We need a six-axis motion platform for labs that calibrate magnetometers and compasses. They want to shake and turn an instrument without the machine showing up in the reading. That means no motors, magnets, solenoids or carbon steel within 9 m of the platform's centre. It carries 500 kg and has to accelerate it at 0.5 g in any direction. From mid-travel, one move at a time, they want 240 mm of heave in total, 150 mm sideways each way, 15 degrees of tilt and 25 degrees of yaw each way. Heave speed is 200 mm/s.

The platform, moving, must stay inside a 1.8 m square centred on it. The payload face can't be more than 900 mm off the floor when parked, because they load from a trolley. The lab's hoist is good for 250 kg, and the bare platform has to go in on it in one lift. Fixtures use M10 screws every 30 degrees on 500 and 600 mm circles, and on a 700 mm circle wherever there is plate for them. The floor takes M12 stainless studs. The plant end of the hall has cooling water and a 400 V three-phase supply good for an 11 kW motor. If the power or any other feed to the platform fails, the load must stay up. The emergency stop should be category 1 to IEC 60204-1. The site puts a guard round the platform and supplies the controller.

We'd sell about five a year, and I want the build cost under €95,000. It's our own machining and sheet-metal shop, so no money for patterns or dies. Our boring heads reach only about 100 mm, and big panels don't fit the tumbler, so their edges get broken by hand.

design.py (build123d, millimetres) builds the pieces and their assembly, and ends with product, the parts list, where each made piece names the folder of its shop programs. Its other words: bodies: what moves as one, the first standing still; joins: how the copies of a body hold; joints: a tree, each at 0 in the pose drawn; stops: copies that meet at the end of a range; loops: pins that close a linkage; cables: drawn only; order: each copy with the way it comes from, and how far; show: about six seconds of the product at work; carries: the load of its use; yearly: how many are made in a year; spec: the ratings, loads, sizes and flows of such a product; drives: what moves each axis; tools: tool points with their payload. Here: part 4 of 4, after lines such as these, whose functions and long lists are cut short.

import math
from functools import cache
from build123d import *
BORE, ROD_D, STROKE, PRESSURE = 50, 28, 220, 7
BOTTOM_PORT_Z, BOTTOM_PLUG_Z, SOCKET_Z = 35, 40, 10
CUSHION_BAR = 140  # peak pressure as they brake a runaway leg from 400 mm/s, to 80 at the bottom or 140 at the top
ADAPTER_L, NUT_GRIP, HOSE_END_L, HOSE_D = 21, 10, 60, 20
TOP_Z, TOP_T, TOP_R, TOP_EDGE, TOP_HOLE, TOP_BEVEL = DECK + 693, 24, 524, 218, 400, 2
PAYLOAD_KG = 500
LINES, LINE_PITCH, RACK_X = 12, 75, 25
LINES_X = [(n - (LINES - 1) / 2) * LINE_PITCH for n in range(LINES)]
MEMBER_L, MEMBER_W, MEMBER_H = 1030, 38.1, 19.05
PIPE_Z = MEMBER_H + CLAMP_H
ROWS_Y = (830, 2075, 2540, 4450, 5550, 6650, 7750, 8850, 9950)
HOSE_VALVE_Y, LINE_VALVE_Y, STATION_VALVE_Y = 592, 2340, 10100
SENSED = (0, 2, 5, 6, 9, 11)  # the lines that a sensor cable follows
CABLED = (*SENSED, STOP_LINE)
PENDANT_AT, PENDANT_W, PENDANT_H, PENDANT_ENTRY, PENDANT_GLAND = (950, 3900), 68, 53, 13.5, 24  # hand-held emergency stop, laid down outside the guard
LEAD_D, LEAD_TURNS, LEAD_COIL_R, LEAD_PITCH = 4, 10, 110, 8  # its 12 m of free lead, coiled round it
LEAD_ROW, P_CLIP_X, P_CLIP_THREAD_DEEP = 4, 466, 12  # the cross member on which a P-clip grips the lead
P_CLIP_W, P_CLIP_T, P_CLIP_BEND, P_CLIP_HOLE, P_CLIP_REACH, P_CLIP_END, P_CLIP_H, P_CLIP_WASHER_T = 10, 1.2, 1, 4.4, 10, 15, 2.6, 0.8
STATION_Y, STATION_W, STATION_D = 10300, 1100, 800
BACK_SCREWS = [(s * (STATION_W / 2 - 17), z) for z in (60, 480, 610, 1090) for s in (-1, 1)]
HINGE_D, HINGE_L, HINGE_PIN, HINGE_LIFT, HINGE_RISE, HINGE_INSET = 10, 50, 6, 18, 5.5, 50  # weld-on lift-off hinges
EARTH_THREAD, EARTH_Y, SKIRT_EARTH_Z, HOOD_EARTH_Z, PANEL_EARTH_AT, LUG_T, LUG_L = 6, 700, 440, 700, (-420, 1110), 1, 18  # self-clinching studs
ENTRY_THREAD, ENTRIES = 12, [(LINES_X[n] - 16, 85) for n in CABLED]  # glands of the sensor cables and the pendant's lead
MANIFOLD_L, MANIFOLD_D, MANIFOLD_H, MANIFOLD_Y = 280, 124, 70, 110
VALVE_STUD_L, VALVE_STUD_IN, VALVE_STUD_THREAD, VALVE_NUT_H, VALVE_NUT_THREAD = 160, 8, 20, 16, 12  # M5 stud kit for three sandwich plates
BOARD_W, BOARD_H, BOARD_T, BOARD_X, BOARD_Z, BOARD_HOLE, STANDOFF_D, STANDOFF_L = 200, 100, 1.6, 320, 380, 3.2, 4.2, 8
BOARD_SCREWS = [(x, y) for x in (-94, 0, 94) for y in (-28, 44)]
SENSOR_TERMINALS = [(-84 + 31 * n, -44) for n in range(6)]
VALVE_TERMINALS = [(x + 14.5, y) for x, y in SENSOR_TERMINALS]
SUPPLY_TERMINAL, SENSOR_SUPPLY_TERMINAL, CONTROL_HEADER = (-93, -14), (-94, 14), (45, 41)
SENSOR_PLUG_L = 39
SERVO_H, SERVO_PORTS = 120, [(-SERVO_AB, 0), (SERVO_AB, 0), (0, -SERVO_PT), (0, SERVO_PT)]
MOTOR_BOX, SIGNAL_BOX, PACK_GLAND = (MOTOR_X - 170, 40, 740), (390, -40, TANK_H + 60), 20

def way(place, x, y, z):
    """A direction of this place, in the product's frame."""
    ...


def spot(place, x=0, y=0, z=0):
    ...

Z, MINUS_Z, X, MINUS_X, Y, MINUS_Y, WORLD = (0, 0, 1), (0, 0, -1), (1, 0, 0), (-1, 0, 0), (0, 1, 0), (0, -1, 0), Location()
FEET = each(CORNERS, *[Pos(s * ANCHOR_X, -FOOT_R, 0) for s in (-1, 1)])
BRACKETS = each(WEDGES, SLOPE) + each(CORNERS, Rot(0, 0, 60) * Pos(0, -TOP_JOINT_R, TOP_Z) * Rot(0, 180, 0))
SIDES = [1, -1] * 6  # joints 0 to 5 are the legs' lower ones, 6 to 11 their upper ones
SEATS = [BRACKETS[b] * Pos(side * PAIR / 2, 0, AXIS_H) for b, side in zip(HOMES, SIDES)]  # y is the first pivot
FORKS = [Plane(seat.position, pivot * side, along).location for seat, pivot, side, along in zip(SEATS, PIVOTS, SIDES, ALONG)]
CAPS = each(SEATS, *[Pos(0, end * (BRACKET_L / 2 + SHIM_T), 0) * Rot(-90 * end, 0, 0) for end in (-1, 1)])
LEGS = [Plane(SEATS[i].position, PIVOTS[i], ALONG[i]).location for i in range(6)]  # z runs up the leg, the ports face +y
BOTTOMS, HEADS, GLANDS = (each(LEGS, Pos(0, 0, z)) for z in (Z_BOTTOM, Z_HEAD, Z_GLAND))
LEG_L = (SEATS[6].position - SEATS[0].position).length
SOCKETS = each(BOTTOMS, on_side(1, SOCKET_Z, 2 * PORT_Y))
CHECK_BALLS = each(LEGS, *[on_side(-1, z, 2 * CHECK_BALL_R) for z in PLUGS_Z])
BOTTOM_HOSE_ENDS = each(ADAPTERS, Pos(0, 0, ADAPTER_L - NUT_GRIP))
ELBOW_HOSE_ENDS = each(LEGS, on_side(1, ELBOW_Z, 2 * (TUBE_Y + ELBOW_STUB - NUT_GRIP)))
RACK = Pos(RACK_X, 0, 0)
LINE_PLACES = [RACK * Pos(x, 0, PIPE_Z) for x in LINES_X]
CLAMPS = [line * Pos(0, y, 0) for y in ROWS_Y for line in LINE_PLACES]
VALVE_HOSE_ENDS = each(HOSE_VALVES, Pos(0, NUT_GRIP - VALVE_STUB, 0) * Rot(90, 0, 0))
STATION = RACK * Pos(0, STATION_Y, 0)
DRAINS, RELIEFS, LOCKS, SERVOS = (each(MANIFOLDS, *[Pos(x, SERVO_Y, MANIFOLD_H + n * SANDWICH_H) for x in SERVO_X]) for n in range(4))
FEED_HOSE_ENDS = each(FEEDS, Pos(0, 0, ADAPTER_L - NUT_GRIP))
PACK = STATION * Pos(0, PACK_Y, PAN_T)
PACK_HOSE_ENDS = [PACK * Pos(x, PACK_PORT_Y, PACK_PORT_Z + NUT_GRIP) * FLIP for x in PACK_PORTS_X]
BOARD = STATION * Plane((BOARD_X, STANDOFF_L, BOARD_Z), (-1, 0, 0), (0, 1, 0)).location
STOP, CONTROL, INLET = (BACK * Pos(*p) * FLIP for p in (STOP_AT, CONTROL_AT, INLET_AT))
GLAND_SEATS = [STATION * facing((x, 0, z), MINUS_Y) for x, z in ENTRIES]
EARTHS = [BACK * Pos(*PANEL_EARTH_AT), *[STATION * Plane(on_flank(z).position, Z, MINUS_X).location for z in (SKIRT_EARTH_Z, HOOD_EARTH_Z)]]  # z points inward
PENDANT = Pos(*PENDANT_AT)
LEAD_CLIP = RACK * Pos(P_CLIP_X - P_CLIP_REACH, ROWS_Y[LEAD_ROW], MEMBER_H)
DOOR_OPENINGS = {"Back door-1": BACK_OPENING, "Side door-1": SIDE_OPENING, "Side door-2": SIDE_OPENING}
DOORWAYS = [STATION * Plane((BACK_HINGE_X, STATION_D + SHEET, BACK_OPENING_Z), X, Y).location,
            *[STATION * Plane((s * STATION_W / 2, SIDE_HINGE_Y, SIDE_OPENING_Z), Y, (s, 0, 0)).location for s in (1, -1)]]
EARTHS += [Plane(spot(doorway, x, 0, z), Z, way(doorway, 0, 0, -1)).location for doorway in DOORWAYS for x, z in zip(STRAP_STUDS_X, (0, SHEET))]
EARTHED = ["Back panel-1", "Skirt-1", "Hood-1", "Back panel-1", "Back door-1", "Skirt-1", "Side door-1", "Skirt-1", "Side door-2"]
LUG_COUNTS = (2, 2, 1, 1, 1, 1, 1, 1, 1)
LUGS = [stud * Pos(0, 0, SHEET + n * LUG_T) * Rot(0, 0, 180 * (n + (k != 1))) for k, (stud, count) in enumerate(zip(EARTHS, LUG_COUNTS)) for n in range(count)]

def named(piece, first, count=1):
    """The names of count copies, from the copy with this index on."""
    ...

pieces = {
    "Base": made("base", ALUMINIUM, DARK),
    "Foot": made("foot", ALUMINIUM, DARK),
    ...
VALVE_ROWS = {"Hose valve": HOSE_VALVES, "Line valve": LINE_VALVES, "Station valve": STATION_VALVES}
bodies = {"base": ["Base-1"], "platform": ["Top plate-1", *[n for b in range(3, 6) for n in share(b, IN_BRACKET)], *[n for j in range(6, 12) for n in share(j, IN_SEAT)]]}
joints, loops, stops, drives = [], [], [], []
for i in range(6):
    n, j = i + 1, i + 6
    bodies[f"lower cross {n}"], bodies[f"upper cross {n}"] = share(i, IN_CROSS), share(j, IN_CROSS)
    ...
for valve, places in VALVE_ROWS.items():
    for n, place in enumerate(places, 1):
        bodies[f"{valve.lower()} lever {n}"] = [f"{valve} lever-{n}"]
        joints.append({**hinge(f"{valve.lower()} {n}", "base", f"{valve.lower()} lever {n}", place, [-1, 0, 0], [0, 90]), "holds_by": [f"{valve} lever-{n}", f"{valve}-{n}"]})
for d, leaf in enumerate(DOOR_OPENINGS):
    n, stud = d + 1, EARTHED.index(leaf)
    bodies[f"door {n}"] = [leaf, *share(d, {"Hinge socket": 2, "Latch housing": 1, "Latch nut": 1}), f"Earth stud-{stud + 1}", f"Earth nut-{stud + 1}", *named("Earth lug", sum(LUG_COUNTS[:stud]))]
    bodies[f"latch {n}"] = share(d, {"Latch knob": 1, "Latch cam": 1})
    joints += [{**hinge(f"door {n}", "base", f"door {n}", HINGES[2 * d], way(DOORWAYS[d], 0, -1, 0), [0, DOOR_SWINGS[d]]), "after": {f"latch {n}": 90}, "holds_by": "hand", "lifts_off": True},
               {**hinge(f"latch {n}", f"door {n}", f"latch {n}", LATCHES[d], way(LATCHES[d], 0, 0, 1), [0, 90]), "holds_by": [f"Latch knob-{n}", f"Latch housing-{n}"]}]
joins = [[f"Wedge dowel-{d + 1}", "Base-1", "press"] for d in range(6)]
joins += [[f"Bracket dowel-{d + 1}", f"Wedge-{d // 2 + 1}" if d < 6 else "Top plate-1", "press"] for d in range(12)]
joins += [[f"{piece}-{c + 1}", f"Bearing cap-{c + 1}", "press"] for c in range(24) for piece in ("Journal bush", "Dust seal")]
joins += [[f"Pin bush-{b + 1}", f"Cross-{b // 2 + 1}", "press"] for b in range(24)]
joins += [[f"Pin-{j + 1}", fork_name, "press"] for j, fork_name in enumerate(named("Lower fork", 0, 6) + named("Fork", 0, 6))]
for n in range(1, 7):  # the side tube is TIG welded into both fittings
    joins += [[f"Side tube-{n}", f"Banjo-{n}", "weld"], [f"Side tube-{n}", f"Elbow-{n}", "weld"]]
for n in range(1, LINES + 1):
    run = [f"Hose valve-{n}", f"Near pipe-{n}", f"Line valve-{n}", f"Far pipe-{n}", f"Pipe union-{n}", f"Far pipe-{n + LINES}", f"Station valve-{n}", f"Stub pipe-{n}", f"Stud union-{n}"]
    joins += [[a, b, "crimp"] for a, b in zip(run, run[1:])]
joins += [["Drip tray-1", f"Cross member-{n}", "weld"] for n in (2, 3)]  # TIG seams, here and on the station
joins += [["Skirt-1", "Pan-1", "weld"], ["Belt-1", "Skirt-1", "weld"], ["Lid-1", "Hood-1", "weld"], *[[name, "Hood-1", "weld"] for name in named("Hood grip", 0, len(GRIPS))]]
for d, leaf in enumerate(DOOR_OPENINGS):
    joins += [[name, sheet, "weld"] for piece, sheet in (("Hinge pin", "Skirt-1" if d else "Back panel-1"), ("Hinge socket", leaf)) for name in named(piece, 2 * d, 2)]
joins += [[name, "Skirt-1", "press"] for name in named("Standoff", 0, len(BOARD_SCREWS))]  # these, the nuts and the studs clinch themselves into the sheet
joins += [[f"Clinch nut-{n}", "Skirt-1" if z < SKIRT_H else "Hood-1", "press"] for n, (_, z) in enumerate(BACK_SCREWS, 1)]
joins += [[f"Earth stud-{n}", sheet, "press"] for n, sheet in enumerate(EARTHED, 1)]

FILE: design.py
# Supply rails, all from the controller's cabinet, which is left out:
# - 400 V three-phase, 21 A: 25 A motor circuit breaker, contactor, Motor inlet, 4 x 4 mm2 motor cable with its earth core, pump motor.
# - Earth, 4 mm2: from the inlet's earth pin to a stud each on back panel, skirt and hood, and by a lead across its hinges to each door; pan, belt and lid are welded to these.
# - 24 V for the valves, 7.2 A: buffer module (9 A for 0.8 s after a power cut), 10 A fuse, the safety relay's delayed contacts, two pins a pole of the Control socket, supply cable,
#   interface board; from its terminals, each behind a 2 A fuse, one cable to each servo valve (1.2 A, with its +-10 V command, whose sign the controller sets for each leg).
# - 24 V for the sensors, 20 mA, which stays on after a stop, with a return of its own: the board's 10 V regulator, a 1k resistor for each leg (10 mA into a crushed cable), one
#   shielded cable to each leg's potentiometer; the wipers return through the board's filters and the Control socket to six analogue inputs. The glands earth the screens.
#   A sound sensor reads 0.5 to 8.6 V. An open supply or wiper, or a short to return or screen, reads 0 V within 20 ms, and an open return 9.9 V. The controller trips the
#   safety relay outside 0.3 to 8.9 V, or if a reading jumps further than a leg can move.
# - 24 V for the dump valve, 1 A, from an output of its own, so that the pump starts unloaded: one cable from the Control socket to the power unit, which also brings back
#   oil pressure and the level, temperature and filter switches. The controller stops the pump on low oil or at 60 C.
# - The two contacts of the Stop button and of the Stop pendant, whose lead reaches all round the outside of the guard at hand height, lie in series through the Control socket to
#   the safety relay, which a mains monitor trips too. The stop is category 1 of IEC 60204-1: the relay at once drops the contactor and opens the six commands, which die away on
#   the board with a time constant of 0.11 s (0.35 g and 22 mm of stroke from the rated speed). After 0.5 s it drops the valves' rail and the dump valve, which share the buffer
#   with it: the accumulators are dumped, and the lock valves shut.
# - The Control socket's 55 poles: 26 for signals and their returns, 4 + 2 for the rails, 4 for the stops, 2 + 8 for the power unit, 2 for screens, 7 spare.
# - Oil, 7 MPa: power unit, feed hoses, manifolds, servo valves, lock valves, pipes, ball valves, leg hoses. Without supply pressure the lock valves hold both sides of every piston.
#   Under them, relief valves keep the locked oil below 90 bar as it warms, and the drain valves' needles let the platform down and empty each line of pressure by hand.
#   The ball valves are shut only after that, for service and transport. If a line breaks, the burst valve in that port of the cylinder shuts at 300 mm/s and holds the load;
#   the rated speed takes 24 L/min through the bottom cap's and 16 through the head's. Leaving a cushion at that speed takes 9 bar across its ball check.
# - Heat: the oil's 9 kW leave with 15 L/min of the site's water; the motor's 1 kW with air that enters by the pipe window and leaves by the vents.
# The hoses are DN12 with aramid braid and no steel, 160 bar, and bend to 75 mm; the sensor cables are tied along them.
HOSES = [  # for each line: its leg, the hose end on that leg, and the points that the hose sags through
    (4, BOTTOM_HOSE_ENDS, [(-390, 115, 160), (-350, 115, 70), (-345, 190, 12), (-365, 290, 25), (-380, 390, 30)]),
    (4, ELBOW_HOSE_ENDS, [(-350, 110, 165), (-305, 125, 80), (-280, 200, 20), (-280, 300, 12), (-300, 395, 25)]),
    (5, BOTTOM_HOSE_ENDS, [(-315, 235, 180), (-265, 165, 130), (-215, 175, 50), (-195, 260, 12), (-230, 370, 35)]),
    (5, ELBOW_HOSE_ENDS, [(-245, 255, 195), (-185, 210, 140), (-150, 225, 55), (-145, 310, 12), (-155, 400, 30)]),
    (1, ELBOW_HOSE_ENDS, [(-100, -320, 140), (-115, -215, 35), (-165, -60, 35), (-155, 140, 30), (-85, 320, 15)]),
    (1, BOTTOM_HOSE_ENDS, [(-135, -365, 135), (-200, -255, 70), (-230, -110, 25), (-205, 35, 12), (-90, 145, 12), (-40, 315, 15)]),
    (0, BOTTOM_HOSE_ENDS, [(80, -370, 115), (90, -250, 25), (145, -70, 15), (160, 140, 15), (80, 320, 15)]),
    (0, ELBOW_HOSE_ENDS, [(105, -320, 140), (140, -215, 35), (195, -50, 12), (200, 150, 15), (130, 330, 15)]),
    (2, ELBOW_HOSE_ENDS, [(260, 245, 195), (215, 210, 125), (195, 240, 45), (200, 315, 12), (210, 405, 30)]),
    (2, BOTTOM_HOSE_ENDS, [(325, 245, 170), (285, 205, 105), (255, 235, 35), (245, 310, 12), (275, 395, 30)]),
    (3, ELBOW_HOSE_ENDS, [(350, 110, 165), (290, 135, 85), (275, 215, 25), (310, 305, 12), (350, 395, 25)]),
    (3, BOTTOM_HOSE_ENDS, [(390, 130, 150), (335, 135, 70), (320, 220, 15), (370, 305, 15), (420, 390, 25)]),
]


def cable(d, *through, finish="black rubber"):
    return {"d": d, "finish": finish, "through": [list(point) for point in through]}


def leaving(body, place, z):
    return body, spot(place, z=z), way(place, 0, 0, 1)


def entering(body, place, z):
    return body, spot(place, z=z), way(place, 0, 0, -1)


def fixed(place, *point, along=None):
    return ("base", spot(place, *point), *([way(place, *along)] if along else []))


TERMINAL_Z = BOARD_T + 2
cables = [cable(HOSE_D, leaving(f"barrel {leg + 1}", ends[leg], HOSE_END_L - 6), leaving(f"barrel {leg + 1}", ends[leg], HOSE_END_L + 5), *[("base", p) for p in sag],
                entering("base", VALVE_HOSE_ENDS[line], HOSE_END_L + 5), entering("base", VALVE_HOSE_ENDS[line], HOSE_END_L - 6)) for line, (leg, ends, sag) in enumerate(HOSES)]
cables += [cable(HOSE_D, leaving("base", feed, HOSE_END_L - 6), leaving("base", feed, HOSE_END_L + 5), ("base", spot(feed, z=HOSE_END_L + 75) + Vector(0, 0, 30)),
                 entering("base", pack, HOSE_END_L + 100), entering("base", pack, HOSE_END_L - 6)) for feed, pack in zip(FEED_HOSE_ENDS, PACK_HOSE_ENDS)]


def along_rack(k, rows=ROWS_Y):
    """The way of a cable under its pipe, through the cross members and through its gland into the station."""
    x, (entry, z) = LINES_X[CABLED[k]], ENTRIES[k]
    return [*[fixed(RACK, x, y, MEMBER_H / 2, along=Y) for y in (*rows, STATION_VALVE_Y + 80)], fixed(RACK, entry, STATION_Y - 75, PIPE_Z, along=(0, 1, 2)),
            entering("base", GLAND_SEATS[k], 25), entering("base", GLAND_SEATS[k], -12), fixed(STATION, entry, 40, z + 35, along=Z)]


LEAD_COIL = [fixed(PENDANT * Rot(0, 0, a), LEAD_COIL_R + LEAD_PITCH * a / 360, 0, LEAD_D / 2, along=Y) for a in range(240, 360 * (LEAD_TURNS + 1) + 1, 60)]
LEAD_GRIP = [fixed(LEAD_CLIP, 600, -800, LEAD_D / 2 - MEMBER_H, along=(-1, 2, 0)), fixed(LEAD_CLIP, 60, -200, LEAD_D / 2 - MEMBER_H, along=(-1, 2, 0)),
             *[fixed(LEAD_CLIP, 0, s * MEMBER_W / 2, P_CLIP_T + LEAD_D / 2, along=Y) for s in (-1, 1)], fixed(LEAD_CLIP, 0, 200, LEAD_D / 2 - MEMBER_H, along=Y)]
for k, line in enumerate(SENSED):
    leg, _, sag = HOSES[line]
    beside, terminal = Vector(math.copysign(13, LINES_X[line]), 0, -3), SENSOR_TERMINALS[5 - k]
    cables.append(cable(2, (f"barrel {leg + 1}", spot(BOTTOMS[leg], 0, 5, SOCKET_Z)), (f"barrel {leg + 1}", spot(SOCKETS[leg], z=-12))))
    cables.append(cable(4, leaving(f"barrel {leg + 1}", SOCKETS[leg], SENSOR_PLUG_L), *[("base", Vector(p) + beside) for p in sag],
                        fixed(RACK, LINES_X[line], HOSE_VALVE_Y - 100, MEMBER_H / 2, along=Y), *along_rack(k),
                        fixed(BOARD, terminal[0], terminal[1] - 50, TERMINAL_Z + 4, along=Y), fixed(BOARD, *terminal, TERMINAL_Z, along=Y)))
    terminal = VALVE_TERMINALS[5 - k]
    cables.append(cable(6, fixed(SERVOS[k], 0, -11, SERVO_H - 20, along=MINUS_Y), fixed(SERVOS[k], 20, -70 - 8 * k, SERVO_H - 20),
                        fixed(BOARD, terminal[0], terminal[1] - 60, TERMINAL_Z + 14, along=Y), fixed(BOARD, *terminal, TERMINAL_Z + 1, along=Y), finish="grey plastic"))
cables += [cable(7, fixed(BOARD, *SUPPLY_TERMINAL, TERMINAL_Z + 2, along=(-1, 0, 0.2)), fixed(BOARD, -160, 60, 50), fixed(STATION, 440, 250, 800),
                 fixed(CONTROL, -6, 0, -80, along=Z), fixed(CONTROL, -6, 0, -25, along=Z), finish="grey plastic"),
           cable(4, fixed(BOARD, *SENSOR_SUPPLY_TERMINAL, TERMINAL_Z + 2, along=(-1, 0, 0.2)), fixed(BOARD, -135, 70, 40), fixed(STATION, 425, 250, 825),
                 fixed(CONTROL, -7, 9, -80, along=Z), fixed(CONTROL, -7, 9, -25, along=Z), finish="grey plastic"),
           cable(8, fixed(BOARD, *CONTROL_HEADER, TERMINAL_Z + 3, along=Z), fixed(STATION, 350, 250, 820),
                 fixed(CONTROL, 6, 0, -80, along=Z), fixed(CONTROL, 6, 0, -25, along=Z), finish="grey plastic"),
           cable(8, leaving("base", PACK * Pos(*SIGNAL_BOX), PACK_GLAND), fixed(PACK, *SIGNAL_BOX[:2], 790, along=Z), fixed(CONTROL, 0, -10, -80, along=Z), fixed(CONTROL, 0, -10, -25, along=Z), finish="grey plastic"),
           cable(5, fixed(STOP, -4, 0, -47, along=MINUS_Z), fixed(CONTROL, 0, 60, -110), fixed(CONTROL, 0, 10, -25, along=Z), finish="yellow plastic"),
           cable(LEAD_D, fixed(PENDANT, -PENDANT_W / 2 - PENDANT_GLAND, 0, PENDANT_ENTRY, along=MINUS_X), *LEAD_COIL, *LEAD_GRIP, *along_rack(len(SENSED), ROWS_Y[LEAD_ROW + 1:]),
                 fixed(STATION, 505, 70, 250), fixed(STATION, 505, 90, 600), fixed(STATION, 470, 450, 990), fixed(STOP, 4, 0, -47, along=Z), finish="yellow plastic"),
           cable(14, leaving("base", PACK * Pos(*MOTOR_BOX), PACK_GLAND), fixed(PACK, MOTOR_BOX[0], MOTOR_BOX[1], MOTOR_BOX[2] + 170, along=(0, 0, 1)), fixed(INLET, 0, 0, -35, along=(0, 0, 1)))]


def from_lug(n, way_out=1):
    return fixed(LUGS[n], LUG_L - 4, 0, 2.9, along=(way_out, 0, 0))


cables += [cable(3.6, *through, finish="green plastic") for through in (
    (fixed(INLET, 0, -16, -35, along=MINUS_Z), fixed(STATION, -470, 750, 1075), from_lug(0, -1)),
    (from_lug(1), fixed(STATION, -300, 780, 1120), fixed(STATION, 300, 780, 1120), fixed(STATION, 490, 760, 950), fixed(STATION, 500, 750, 400), from_lug(3, -1)),
    (from_lug(2), fixed(STATION, 520, 560, 570), from_lug(4, -1)))]
for d, leaf in enumerate(DOOR_OPENINGS):
    lug = sum(LUG_COUNTS[:EARTHED.index(leaf)])
    cables.append(cable(3.6, from_lug(lug - 1), ("base", spot(DOORWAYS[d], 25, 0, -25) - Vector(0, 0, 90)), (f"door {d + 1}", *from_lug(lug, -1)[1:]), finish="green plastic"))


def put(names, place=Location(), along=None, travel=0):
    """A step of the order: these copies come in along a direction of this place."""
    names = [names] if isinstance(names, str) else names
    return {"put": names, **({"from": way(place, *along), "travel": travel} if along else {})}


def opened(name):
    """A seal or split ring that is sprung into its groove."""
    return {"put": [name], "in_place": "opened"}


def group(name, *steps):
    return {"group": name, "steps": list(steps)}


def bracket_steps(b):
    place = BRACKETS[b]
    return [put(named("Bracket dowel", 2 * b, 2), place, Z, 20), put(f"Bracket-{b + 1}", place, Z, 20), put(named("Bracket screw", 4 * b, 4), place, Z, 110),
            put(f"Rib-{b + 1}", place, Z, 80), put(named("Rib screw", 4 * b, 2), place, MINUS_Y, 45), put(named("Rib screw", 4 * b + 2, 2), place, Y, 45)]


def seat_steps(j):
    """Closes both seats over a cross, and pushes the caps onto its journals."""
    steps = [{"put": named(piece, 2 * j, 2), "path": [way(SEATS[j], 0, 0, lift), way(SEATS[j], SIDES[j] * 200, 0, 0)]} for piece, lift in (("Bridge", 10), ("Bridge screw", 33))]
    for c in (2 * j, 2 * j + 1):
        steps += [group(f"cap {c + 1}", put(f"Bearing cap-{c + 1}"), *[put(f"{piece}-{c + 1}", CAPS[c], MINUS_Z, 45) for piece in ("Journal bush", "Thrust disc", "Dust seal")],
                        put(f"Thrust shim-{c + 1}", CAPS[c], MINUS_Z, 30)),
                  put(f"@cap {c + 1}", CAPS[c], Z, 42), put(named("Cap screw", 4 * c, 4), CAPS[c], Z, 22)]
    return steps


def cross_steps(j):
    n, place = j + 1, FORKS[j]
    return [group(f"cross {n}", put(f"Cross-{n}"), put(f"Pin bush-{2 * n - 1}", place, MINUS_X, 15), put(f"Pin bush-{2 * n}", place, X, 15)),
            put(f"@cross {n}", place, MINUS_Z, 80), put(f"Pin-{n}", place, X, 70), put(f"Pin washer-{n}", place, MINUS_X, 15), put(f"Pin nut-{n}", place, MINUS_X, 15)]


def check_steps(c):
    return [put(f"{piece}-{c + 1}", CHECK_BALLS[c], Z, 30) for piece in ("Check ball", "Check spring", "Check plug")]


def leg_steps(i):
    n, leg = i + 1, LEGS[i]
    return [
        put(f"Barrel-{n}"), put(f"Upper ring-{n}", leg, Z, 20), put(f"Lower ring-{n}", leg, MINUS_Z, 20),
        group(f"rod {n}", put(f"Rod-{n}"), put(f"Rod plug-{n}", leg, Z, 12), put(f"Sensor slider-{n}", leg, MINUS_Z, 13),
              group(f"head {n}", put(f"Head-{n}"), opened(f"Barrel O-ring-{2 * n}"),
                    group(f"gland {n}", put(f"Gland-{n}"), opened(f"Buffer seal-{n}"), opened(f"Rod seal-{n}"), opened(f"Wiper-{n}"), opened(f"Gland O-ring-{n}")),
                    put(f"@gland {n}", leg, Z, 45), *check_steps(2 * i + 1), put(f"Bleeder-{n}", leg, MINUS_Y, 15),
                    put(f"Head burst valve-{n}", leg, Y, 35), put(f"Bonded seal-{2 * n - 1}", leg, Y, 5)),
              put(f"@head {n}", leg, MINUS_Z, 390),
              group(f"piston {n}", put(f"Piston-{n}"), opened(f"Piston O-ring-{n}"), opened(f"Piston seal-{n}"), *map(opened, named("Guide ring", 2 * i, 2))),
              put(f"@piston {n}", leg, MINUS_Z, 65)),
        put(f"@rod {n}", leg, Z, 400), put(named("Head screw", 6 * i, 6), leg, Z, 95),
        group(f"side line {n}", put(f"Side tube-{n}"), put(f"Banjo-{n}", leg, Z, 10), put(f"Elbow-{n}", leg, MINUS_Z, 10)),
        put(f"@side line {n}", leg, Y, 20), put(f"Bonded seal-{2 * n}", leg, Y, 5), put(f"Banjo bolt-{n}", leg, Y, 50),
        put(f"Tube clip-{2 * n - 1}", leg, X, 35), put(f"Tube clip-{2 * n}", leg, MINUS_X, 35), put(f"Clip screw-{n}", leg, X, 50), put(f"Clip nut-{n}", leg, MINUS_X, 25),
        group(f"bottom {n}", put(f"Bottom cap-{n}"), opened(f"Barrel O-ring-{2 * n - 1}"), *check_steps(2 * i),
              put(f"Burst valve-{n}", leg, Y, 35), put([f"Port adapter-{n}", f"Sensor socket-{n}"], leg, Y, 16)),
        put(f"@bottom {n}", leg, MINUS_Z, 20), put(named("Bottom screw", 6 * i, 6), leg, MINUS_Z, 82), put(f"Ring bleeder-{n}", leg, MINUS_Y, 25),
        group(f"sensor {n}", put(f"Sensor probe-{n}"), opened(f"Sensor O-ring-{n}")), put(f"@sensor {n}", leg, MINUS_Z, 400),
        put(f"Fork flange-{n}", leg, MINUS_Z, 16), put(named("Flange screw", 4 * i, 4), leg, MINUS_Z, 45),
        put(f"Lower fork-{n}", leg, MINUS_Z, 10), put(f"Fork screw-{n}", leg, MINUS_Z, 120), *cross_steps(i), put(f"Fork-{n}", leg, Z, 25), *cross_steps(i + 6)]


def row(piece, first=0):
    return named(piece, first, LINES)


def earth_steps(k):
    """The lugs and the nut of one earth stud."""
    return [put(name, EARTHS[k], Z, 15) for name in (*named("Earth lug", sum(LUG_COUNTS[:k]), LUG_COUNTS[k]), f"Earth nut-{k + 1}")]


def stud_steps(k):
    return [put(f"Earth stud-{k + 1}", EARTHS[k], MINUS_Z, 18), *earth_steps(k)]


def door_steps(d):
    """Hangs a door on its pins and fits its latch."""
    n, leaf, doorway = d + 1, list(DOOR_OPENINGS)[d], DOORWAYS[d]
    stud = EARTHED.index(leaf)
    return [put(named("Hinge pin", 2 * d, 2), doorway, Z, 10), *stud_steps(stud - 1),
            group(f"door {n}", put(leaf), put(named("Hinge socket", 2 * d, 2), doorway, Z, 10), *stud_steps(stud)),
            {"put": [f"@door {n}"], "path": [(0, 0, HINGE_LIFT + 1), way(doorway, 0, 0, 30)]},
            put([f"Latch housing-{n}", f"Latch knob-{n}"], doorway, Z, 25), put(f"Latch nut-{n}", doorway, MINUS_Z, 22), put(f"Latch cam-{n}", doorway, MINUS_Z, 20)]


def manifold_steps(m):
    return [put(f"Manifold-{m + 1}"), put(named("Gallery plug", 4 * m, 2), WORLD, MINUS_X, 15), put(named("Gallery plug", 4 * m + 2, 2), WORLD, X, 15),
            put(named("Stud union", 4 * m, 4), WORLD, MINUS_Y, 15), put(named("Port adapter", 6 + 2 * m, 2), WORLD, Y, 15),
            put(named("Valve stud", 8 * m, 8), WORLD, Z, 15), *[put(named(valve, 2 * m, 2), WORLD, Z, VALVE_STUD_L) for valve in ("Drain valve", "Relief valve", "Lock valve", "Servo valve")],
            put(named("Valve nut", 8 * m, 8), WORLD, Z, SERVO_H)]


order = [group("base", put("Base-1"), put(named("Wedge dowel", 0, 6), WORLD, Z, 12), put(named("Wedge", 0, 3), WORLD, Z, 15),
               put(named("Wedge screw", 0, 12), WORLD, MINUS_Z, 38), put(named("Foot", 0, len(FEET)), WORLD, MINUS_Z, 30), put(named("Foot screw", 0, 2 * len(FEET)), WORLD, MINUS_Z, 100),
               *[s for b in range(3) for s in bracket_steps(b)]), put("@base")]
for i in range(6):
    order += [group(f"leg {i + 1}", *leg_steps(i)), put(f"@leg {i + 1}", SEATS[i], Z, 70), *seat_steps(i)]
order += [group("platform", put("Top plate-1"), *[s for b in range(3, 6) for s in bracket_steps(b)]), put("@platform", WORLD, Z, 100), *[s for j in range(6, 12) for s in seat_steps(j)]]
# The station is levelled and anchored empty, the pipes are laid one by one from its manifolds toward the platform, and then the power unit is craned in.
order += [group("station", put("Pan-1"), put("Skirt-1", WORLD, Z, 20), put("Belt-1", WORLD, Z, 50), put(named("Standoff", 0, len(BOARD_SCREWS)), WORLD, MINUS_Y, 10),
                put(named("Clinch nut", 0, 4), WORLD, MINUS_Y, 5), *stud_steps(1), *door_steps(1), *door_steps(2),
                put(named("Cable gland", 0, len(ENTRIES)), WORLD, MINUS_Y, 10), put(named("Cable gland nut", 0, len(ENTRIES)), WORLD, Y, 6),
                *[step for m in range(3) for step in (group(f"manifold {m + 1}", *manifold_steps(m)), put(f"@manifold {m + 1}", WORLD, Z, 600))],
                put(named("Manifold screw", 0, 12), WORLD, Z, 80), put(named("Hose end", 24, 6), WORLD, Y, 12),
                put("Interface board-1", WORLD, Y, 10), put(named("Board screw", 0, len(BOARD_SCREWS)), WORLD, Y, 10)),
          put("@station", WORLD, Z, 30),
          put(named("Cross member", 0, len(ROWS_Y)), WORLD, Z, 30), put("Drip tray-1", WORLD, Z, 30), put(named("Clamp half", 0, len(CLAMPS)), WORLD, Z, 30),
          {"put": row("Stub pipe"), "path": [(0, -125, 0), (0, 0, 100)]},
          *[put(names, WORLD, MINUS_Y, 22) for names in (row("Station valve") + row("Station valve lever"), row("Far pipe", LINES), row("Pipe union"), row("Far pipe"),
                                                        row("Line valve") + row("Line valve lever"), row("Near pipe"), row("Hose valve") + row("Hose valve lever"))],
          put(named("Clamp half", len(CLAMPS), len(CLAMPS)), WORLD, Z, 30), put(named("Clamp cover", 0, len(CLAMPS)), WORLD, Z, 30), put(named("Clamp bolt", 0, 2 * len(CLAMPS)), WORLD, Z, 55),
          group("power unit", put("Power unit-1"), put(named("Hose end", 30, 6), WORLD, MINUS_Z, 12)),
          put("@power unit", WORLD, Z, 600), put(named("Power unit screw", 0, 4), WORLD, Z, 15),
          group("hood", put("Hood-1"), put("Lid-1", WORLD, Z, 200), put(named("Hood grip", 0, 2), WORLD, MINUS_X, 30), put(named("Hood grip", 2, 2), WORLD, X, 30),
                put(named("Clinch nut", 4, 4), WORLD, MINUS_Y, 5), put("Earth stud-3", WORLD, X, 18)),
          put("@hood", WORLD, Z, 550), *earth_steps(2),
          group("back", put("Back panel-1"), put(["Stop button-1", "Control socket-1", "Motor inlet-1"], WORLD, Y, 50),
                put(["Stop nut-1", "Control nut-1", "Inlet nut-1"], WORLD, MINUS_Y, 50), *stud_steps(0), *door_steps(0)), put("@back", WORLD, Y, 50),
          put(named("Panel screw", 0, len(BACK_SCREWS)), WORLD, Y, 15), put(["Stop pendant-1", "Pendant head-1"], WORLD, Z, 30),
          *[put(name, WORLD, Z, 15) for name in ("Cord clip-1", "Cord clip washer-1", "Cord clip screw-1")], put(row("Hose end", 12), WORLD, MINUS_Y, 12),
          *[put([f"Hose end-{i + 1}", f"Hose end-{i + 7}", f"Sensor plug-{i + 1}"], LEGS[i], Y, 12) for i in range(6)]]

MID = 120


def pose(seconds, x=0, y=0, z=MID, roll=0, pitch=0, yaw=0):
    move = Pos(x, y, TOP_Z + z) * Rot(roll, pitch, yaw) * Pos(0, 0, -TOP_Z)
    return {"move": {f"leg {i + 1}.slide": round(((move * SEATS[i + 6]).position - SEATS[i].position).length - LEG_L, 1) for i in range(6)}, "seconds": seconds}


OPEN = {f"{valve.lower()} {n + 1}": 90 for valve in VALVE_ROWS for n in range(LINES)}

# Parked, the platform stands on its feet. To move a load it is levelled by the jacking holes, packed under its feet, and drawn down on them by twelve M12 stainless
# floor studs, each with one nut on top, at 15 kN (40 N m). The feet then carry 54 kN sideways by friction, and a corner stays clamped to 60 kN of lift (2.7 and 2.2 kN
# at 0.5 g), so the studs are not bent. They belong to the site and are left out
product = {
    "name": "Non-magnetic six-axis motion platform",
    "yearly": 5,
    "pieces": pieces,
    "bodies": bodies,
    "joins": joins,
    "joints": joints,
    "loops": loops,
    "stops": stops,
    "drives": drives,
    "tools": [{"on": "Top plate-1", "at": [0, 0, TOP_Z + TOP_T], "payload_kg": PAYLOAD_KG}],
    "carries": [{"on": ["Top plate-1"], "newtons": round(9.81 * PAYLOAD_KG)}],
    "cables": cables,
    "order": order,
    "show": [{"move": OPEN, "seconds": 0.5}, pose(1.2, z=235), pose(0.9, roll=15), pose(0.9, pitch=15), pose(0.9, yaw=25), pose(0.9, x=-130), pose(0.9, y=130), pose(1.1, z=0)],
    "spec": {
        "grams": 780000,
        "volts": 400, "watts": 11000,
        "loads": [{"on": "Top plate-1", "newtons": round(1.5 * 9.81 * PAYLOAD_KG), "way": MINUS_Z},  # the payload at 0.5 g
                  {"on": "Top plate-1", "newtons": round(0.5 * 9.81 * PAYLOAD_KG), "way": X},
                  *[{"in": f"Barrel-{n}", "bar": CUSHION_BAR} for n in range(1, 7)]],
        "mates": [["Bottom cap-1", "G3/8"], ["Head-1", "G3/8"], ["Top plate-1", "PCD 500"]],
        "flows": [{"of": "oil", "bar": 10 * PRESSURE, "in": spot(LINE_PLACES[0], y=STATION_Y + MANIFOLD_Y), "out": spot(VALVE_HOSE_ENDS[0], z=HOSE_END_L - 15),
                   "open": {f"{valve.lower()} 1": 90 for valve in VALVE_ROWS}, "shut": {"hose valve 1": 0}, "bore": 8}],
    },
}
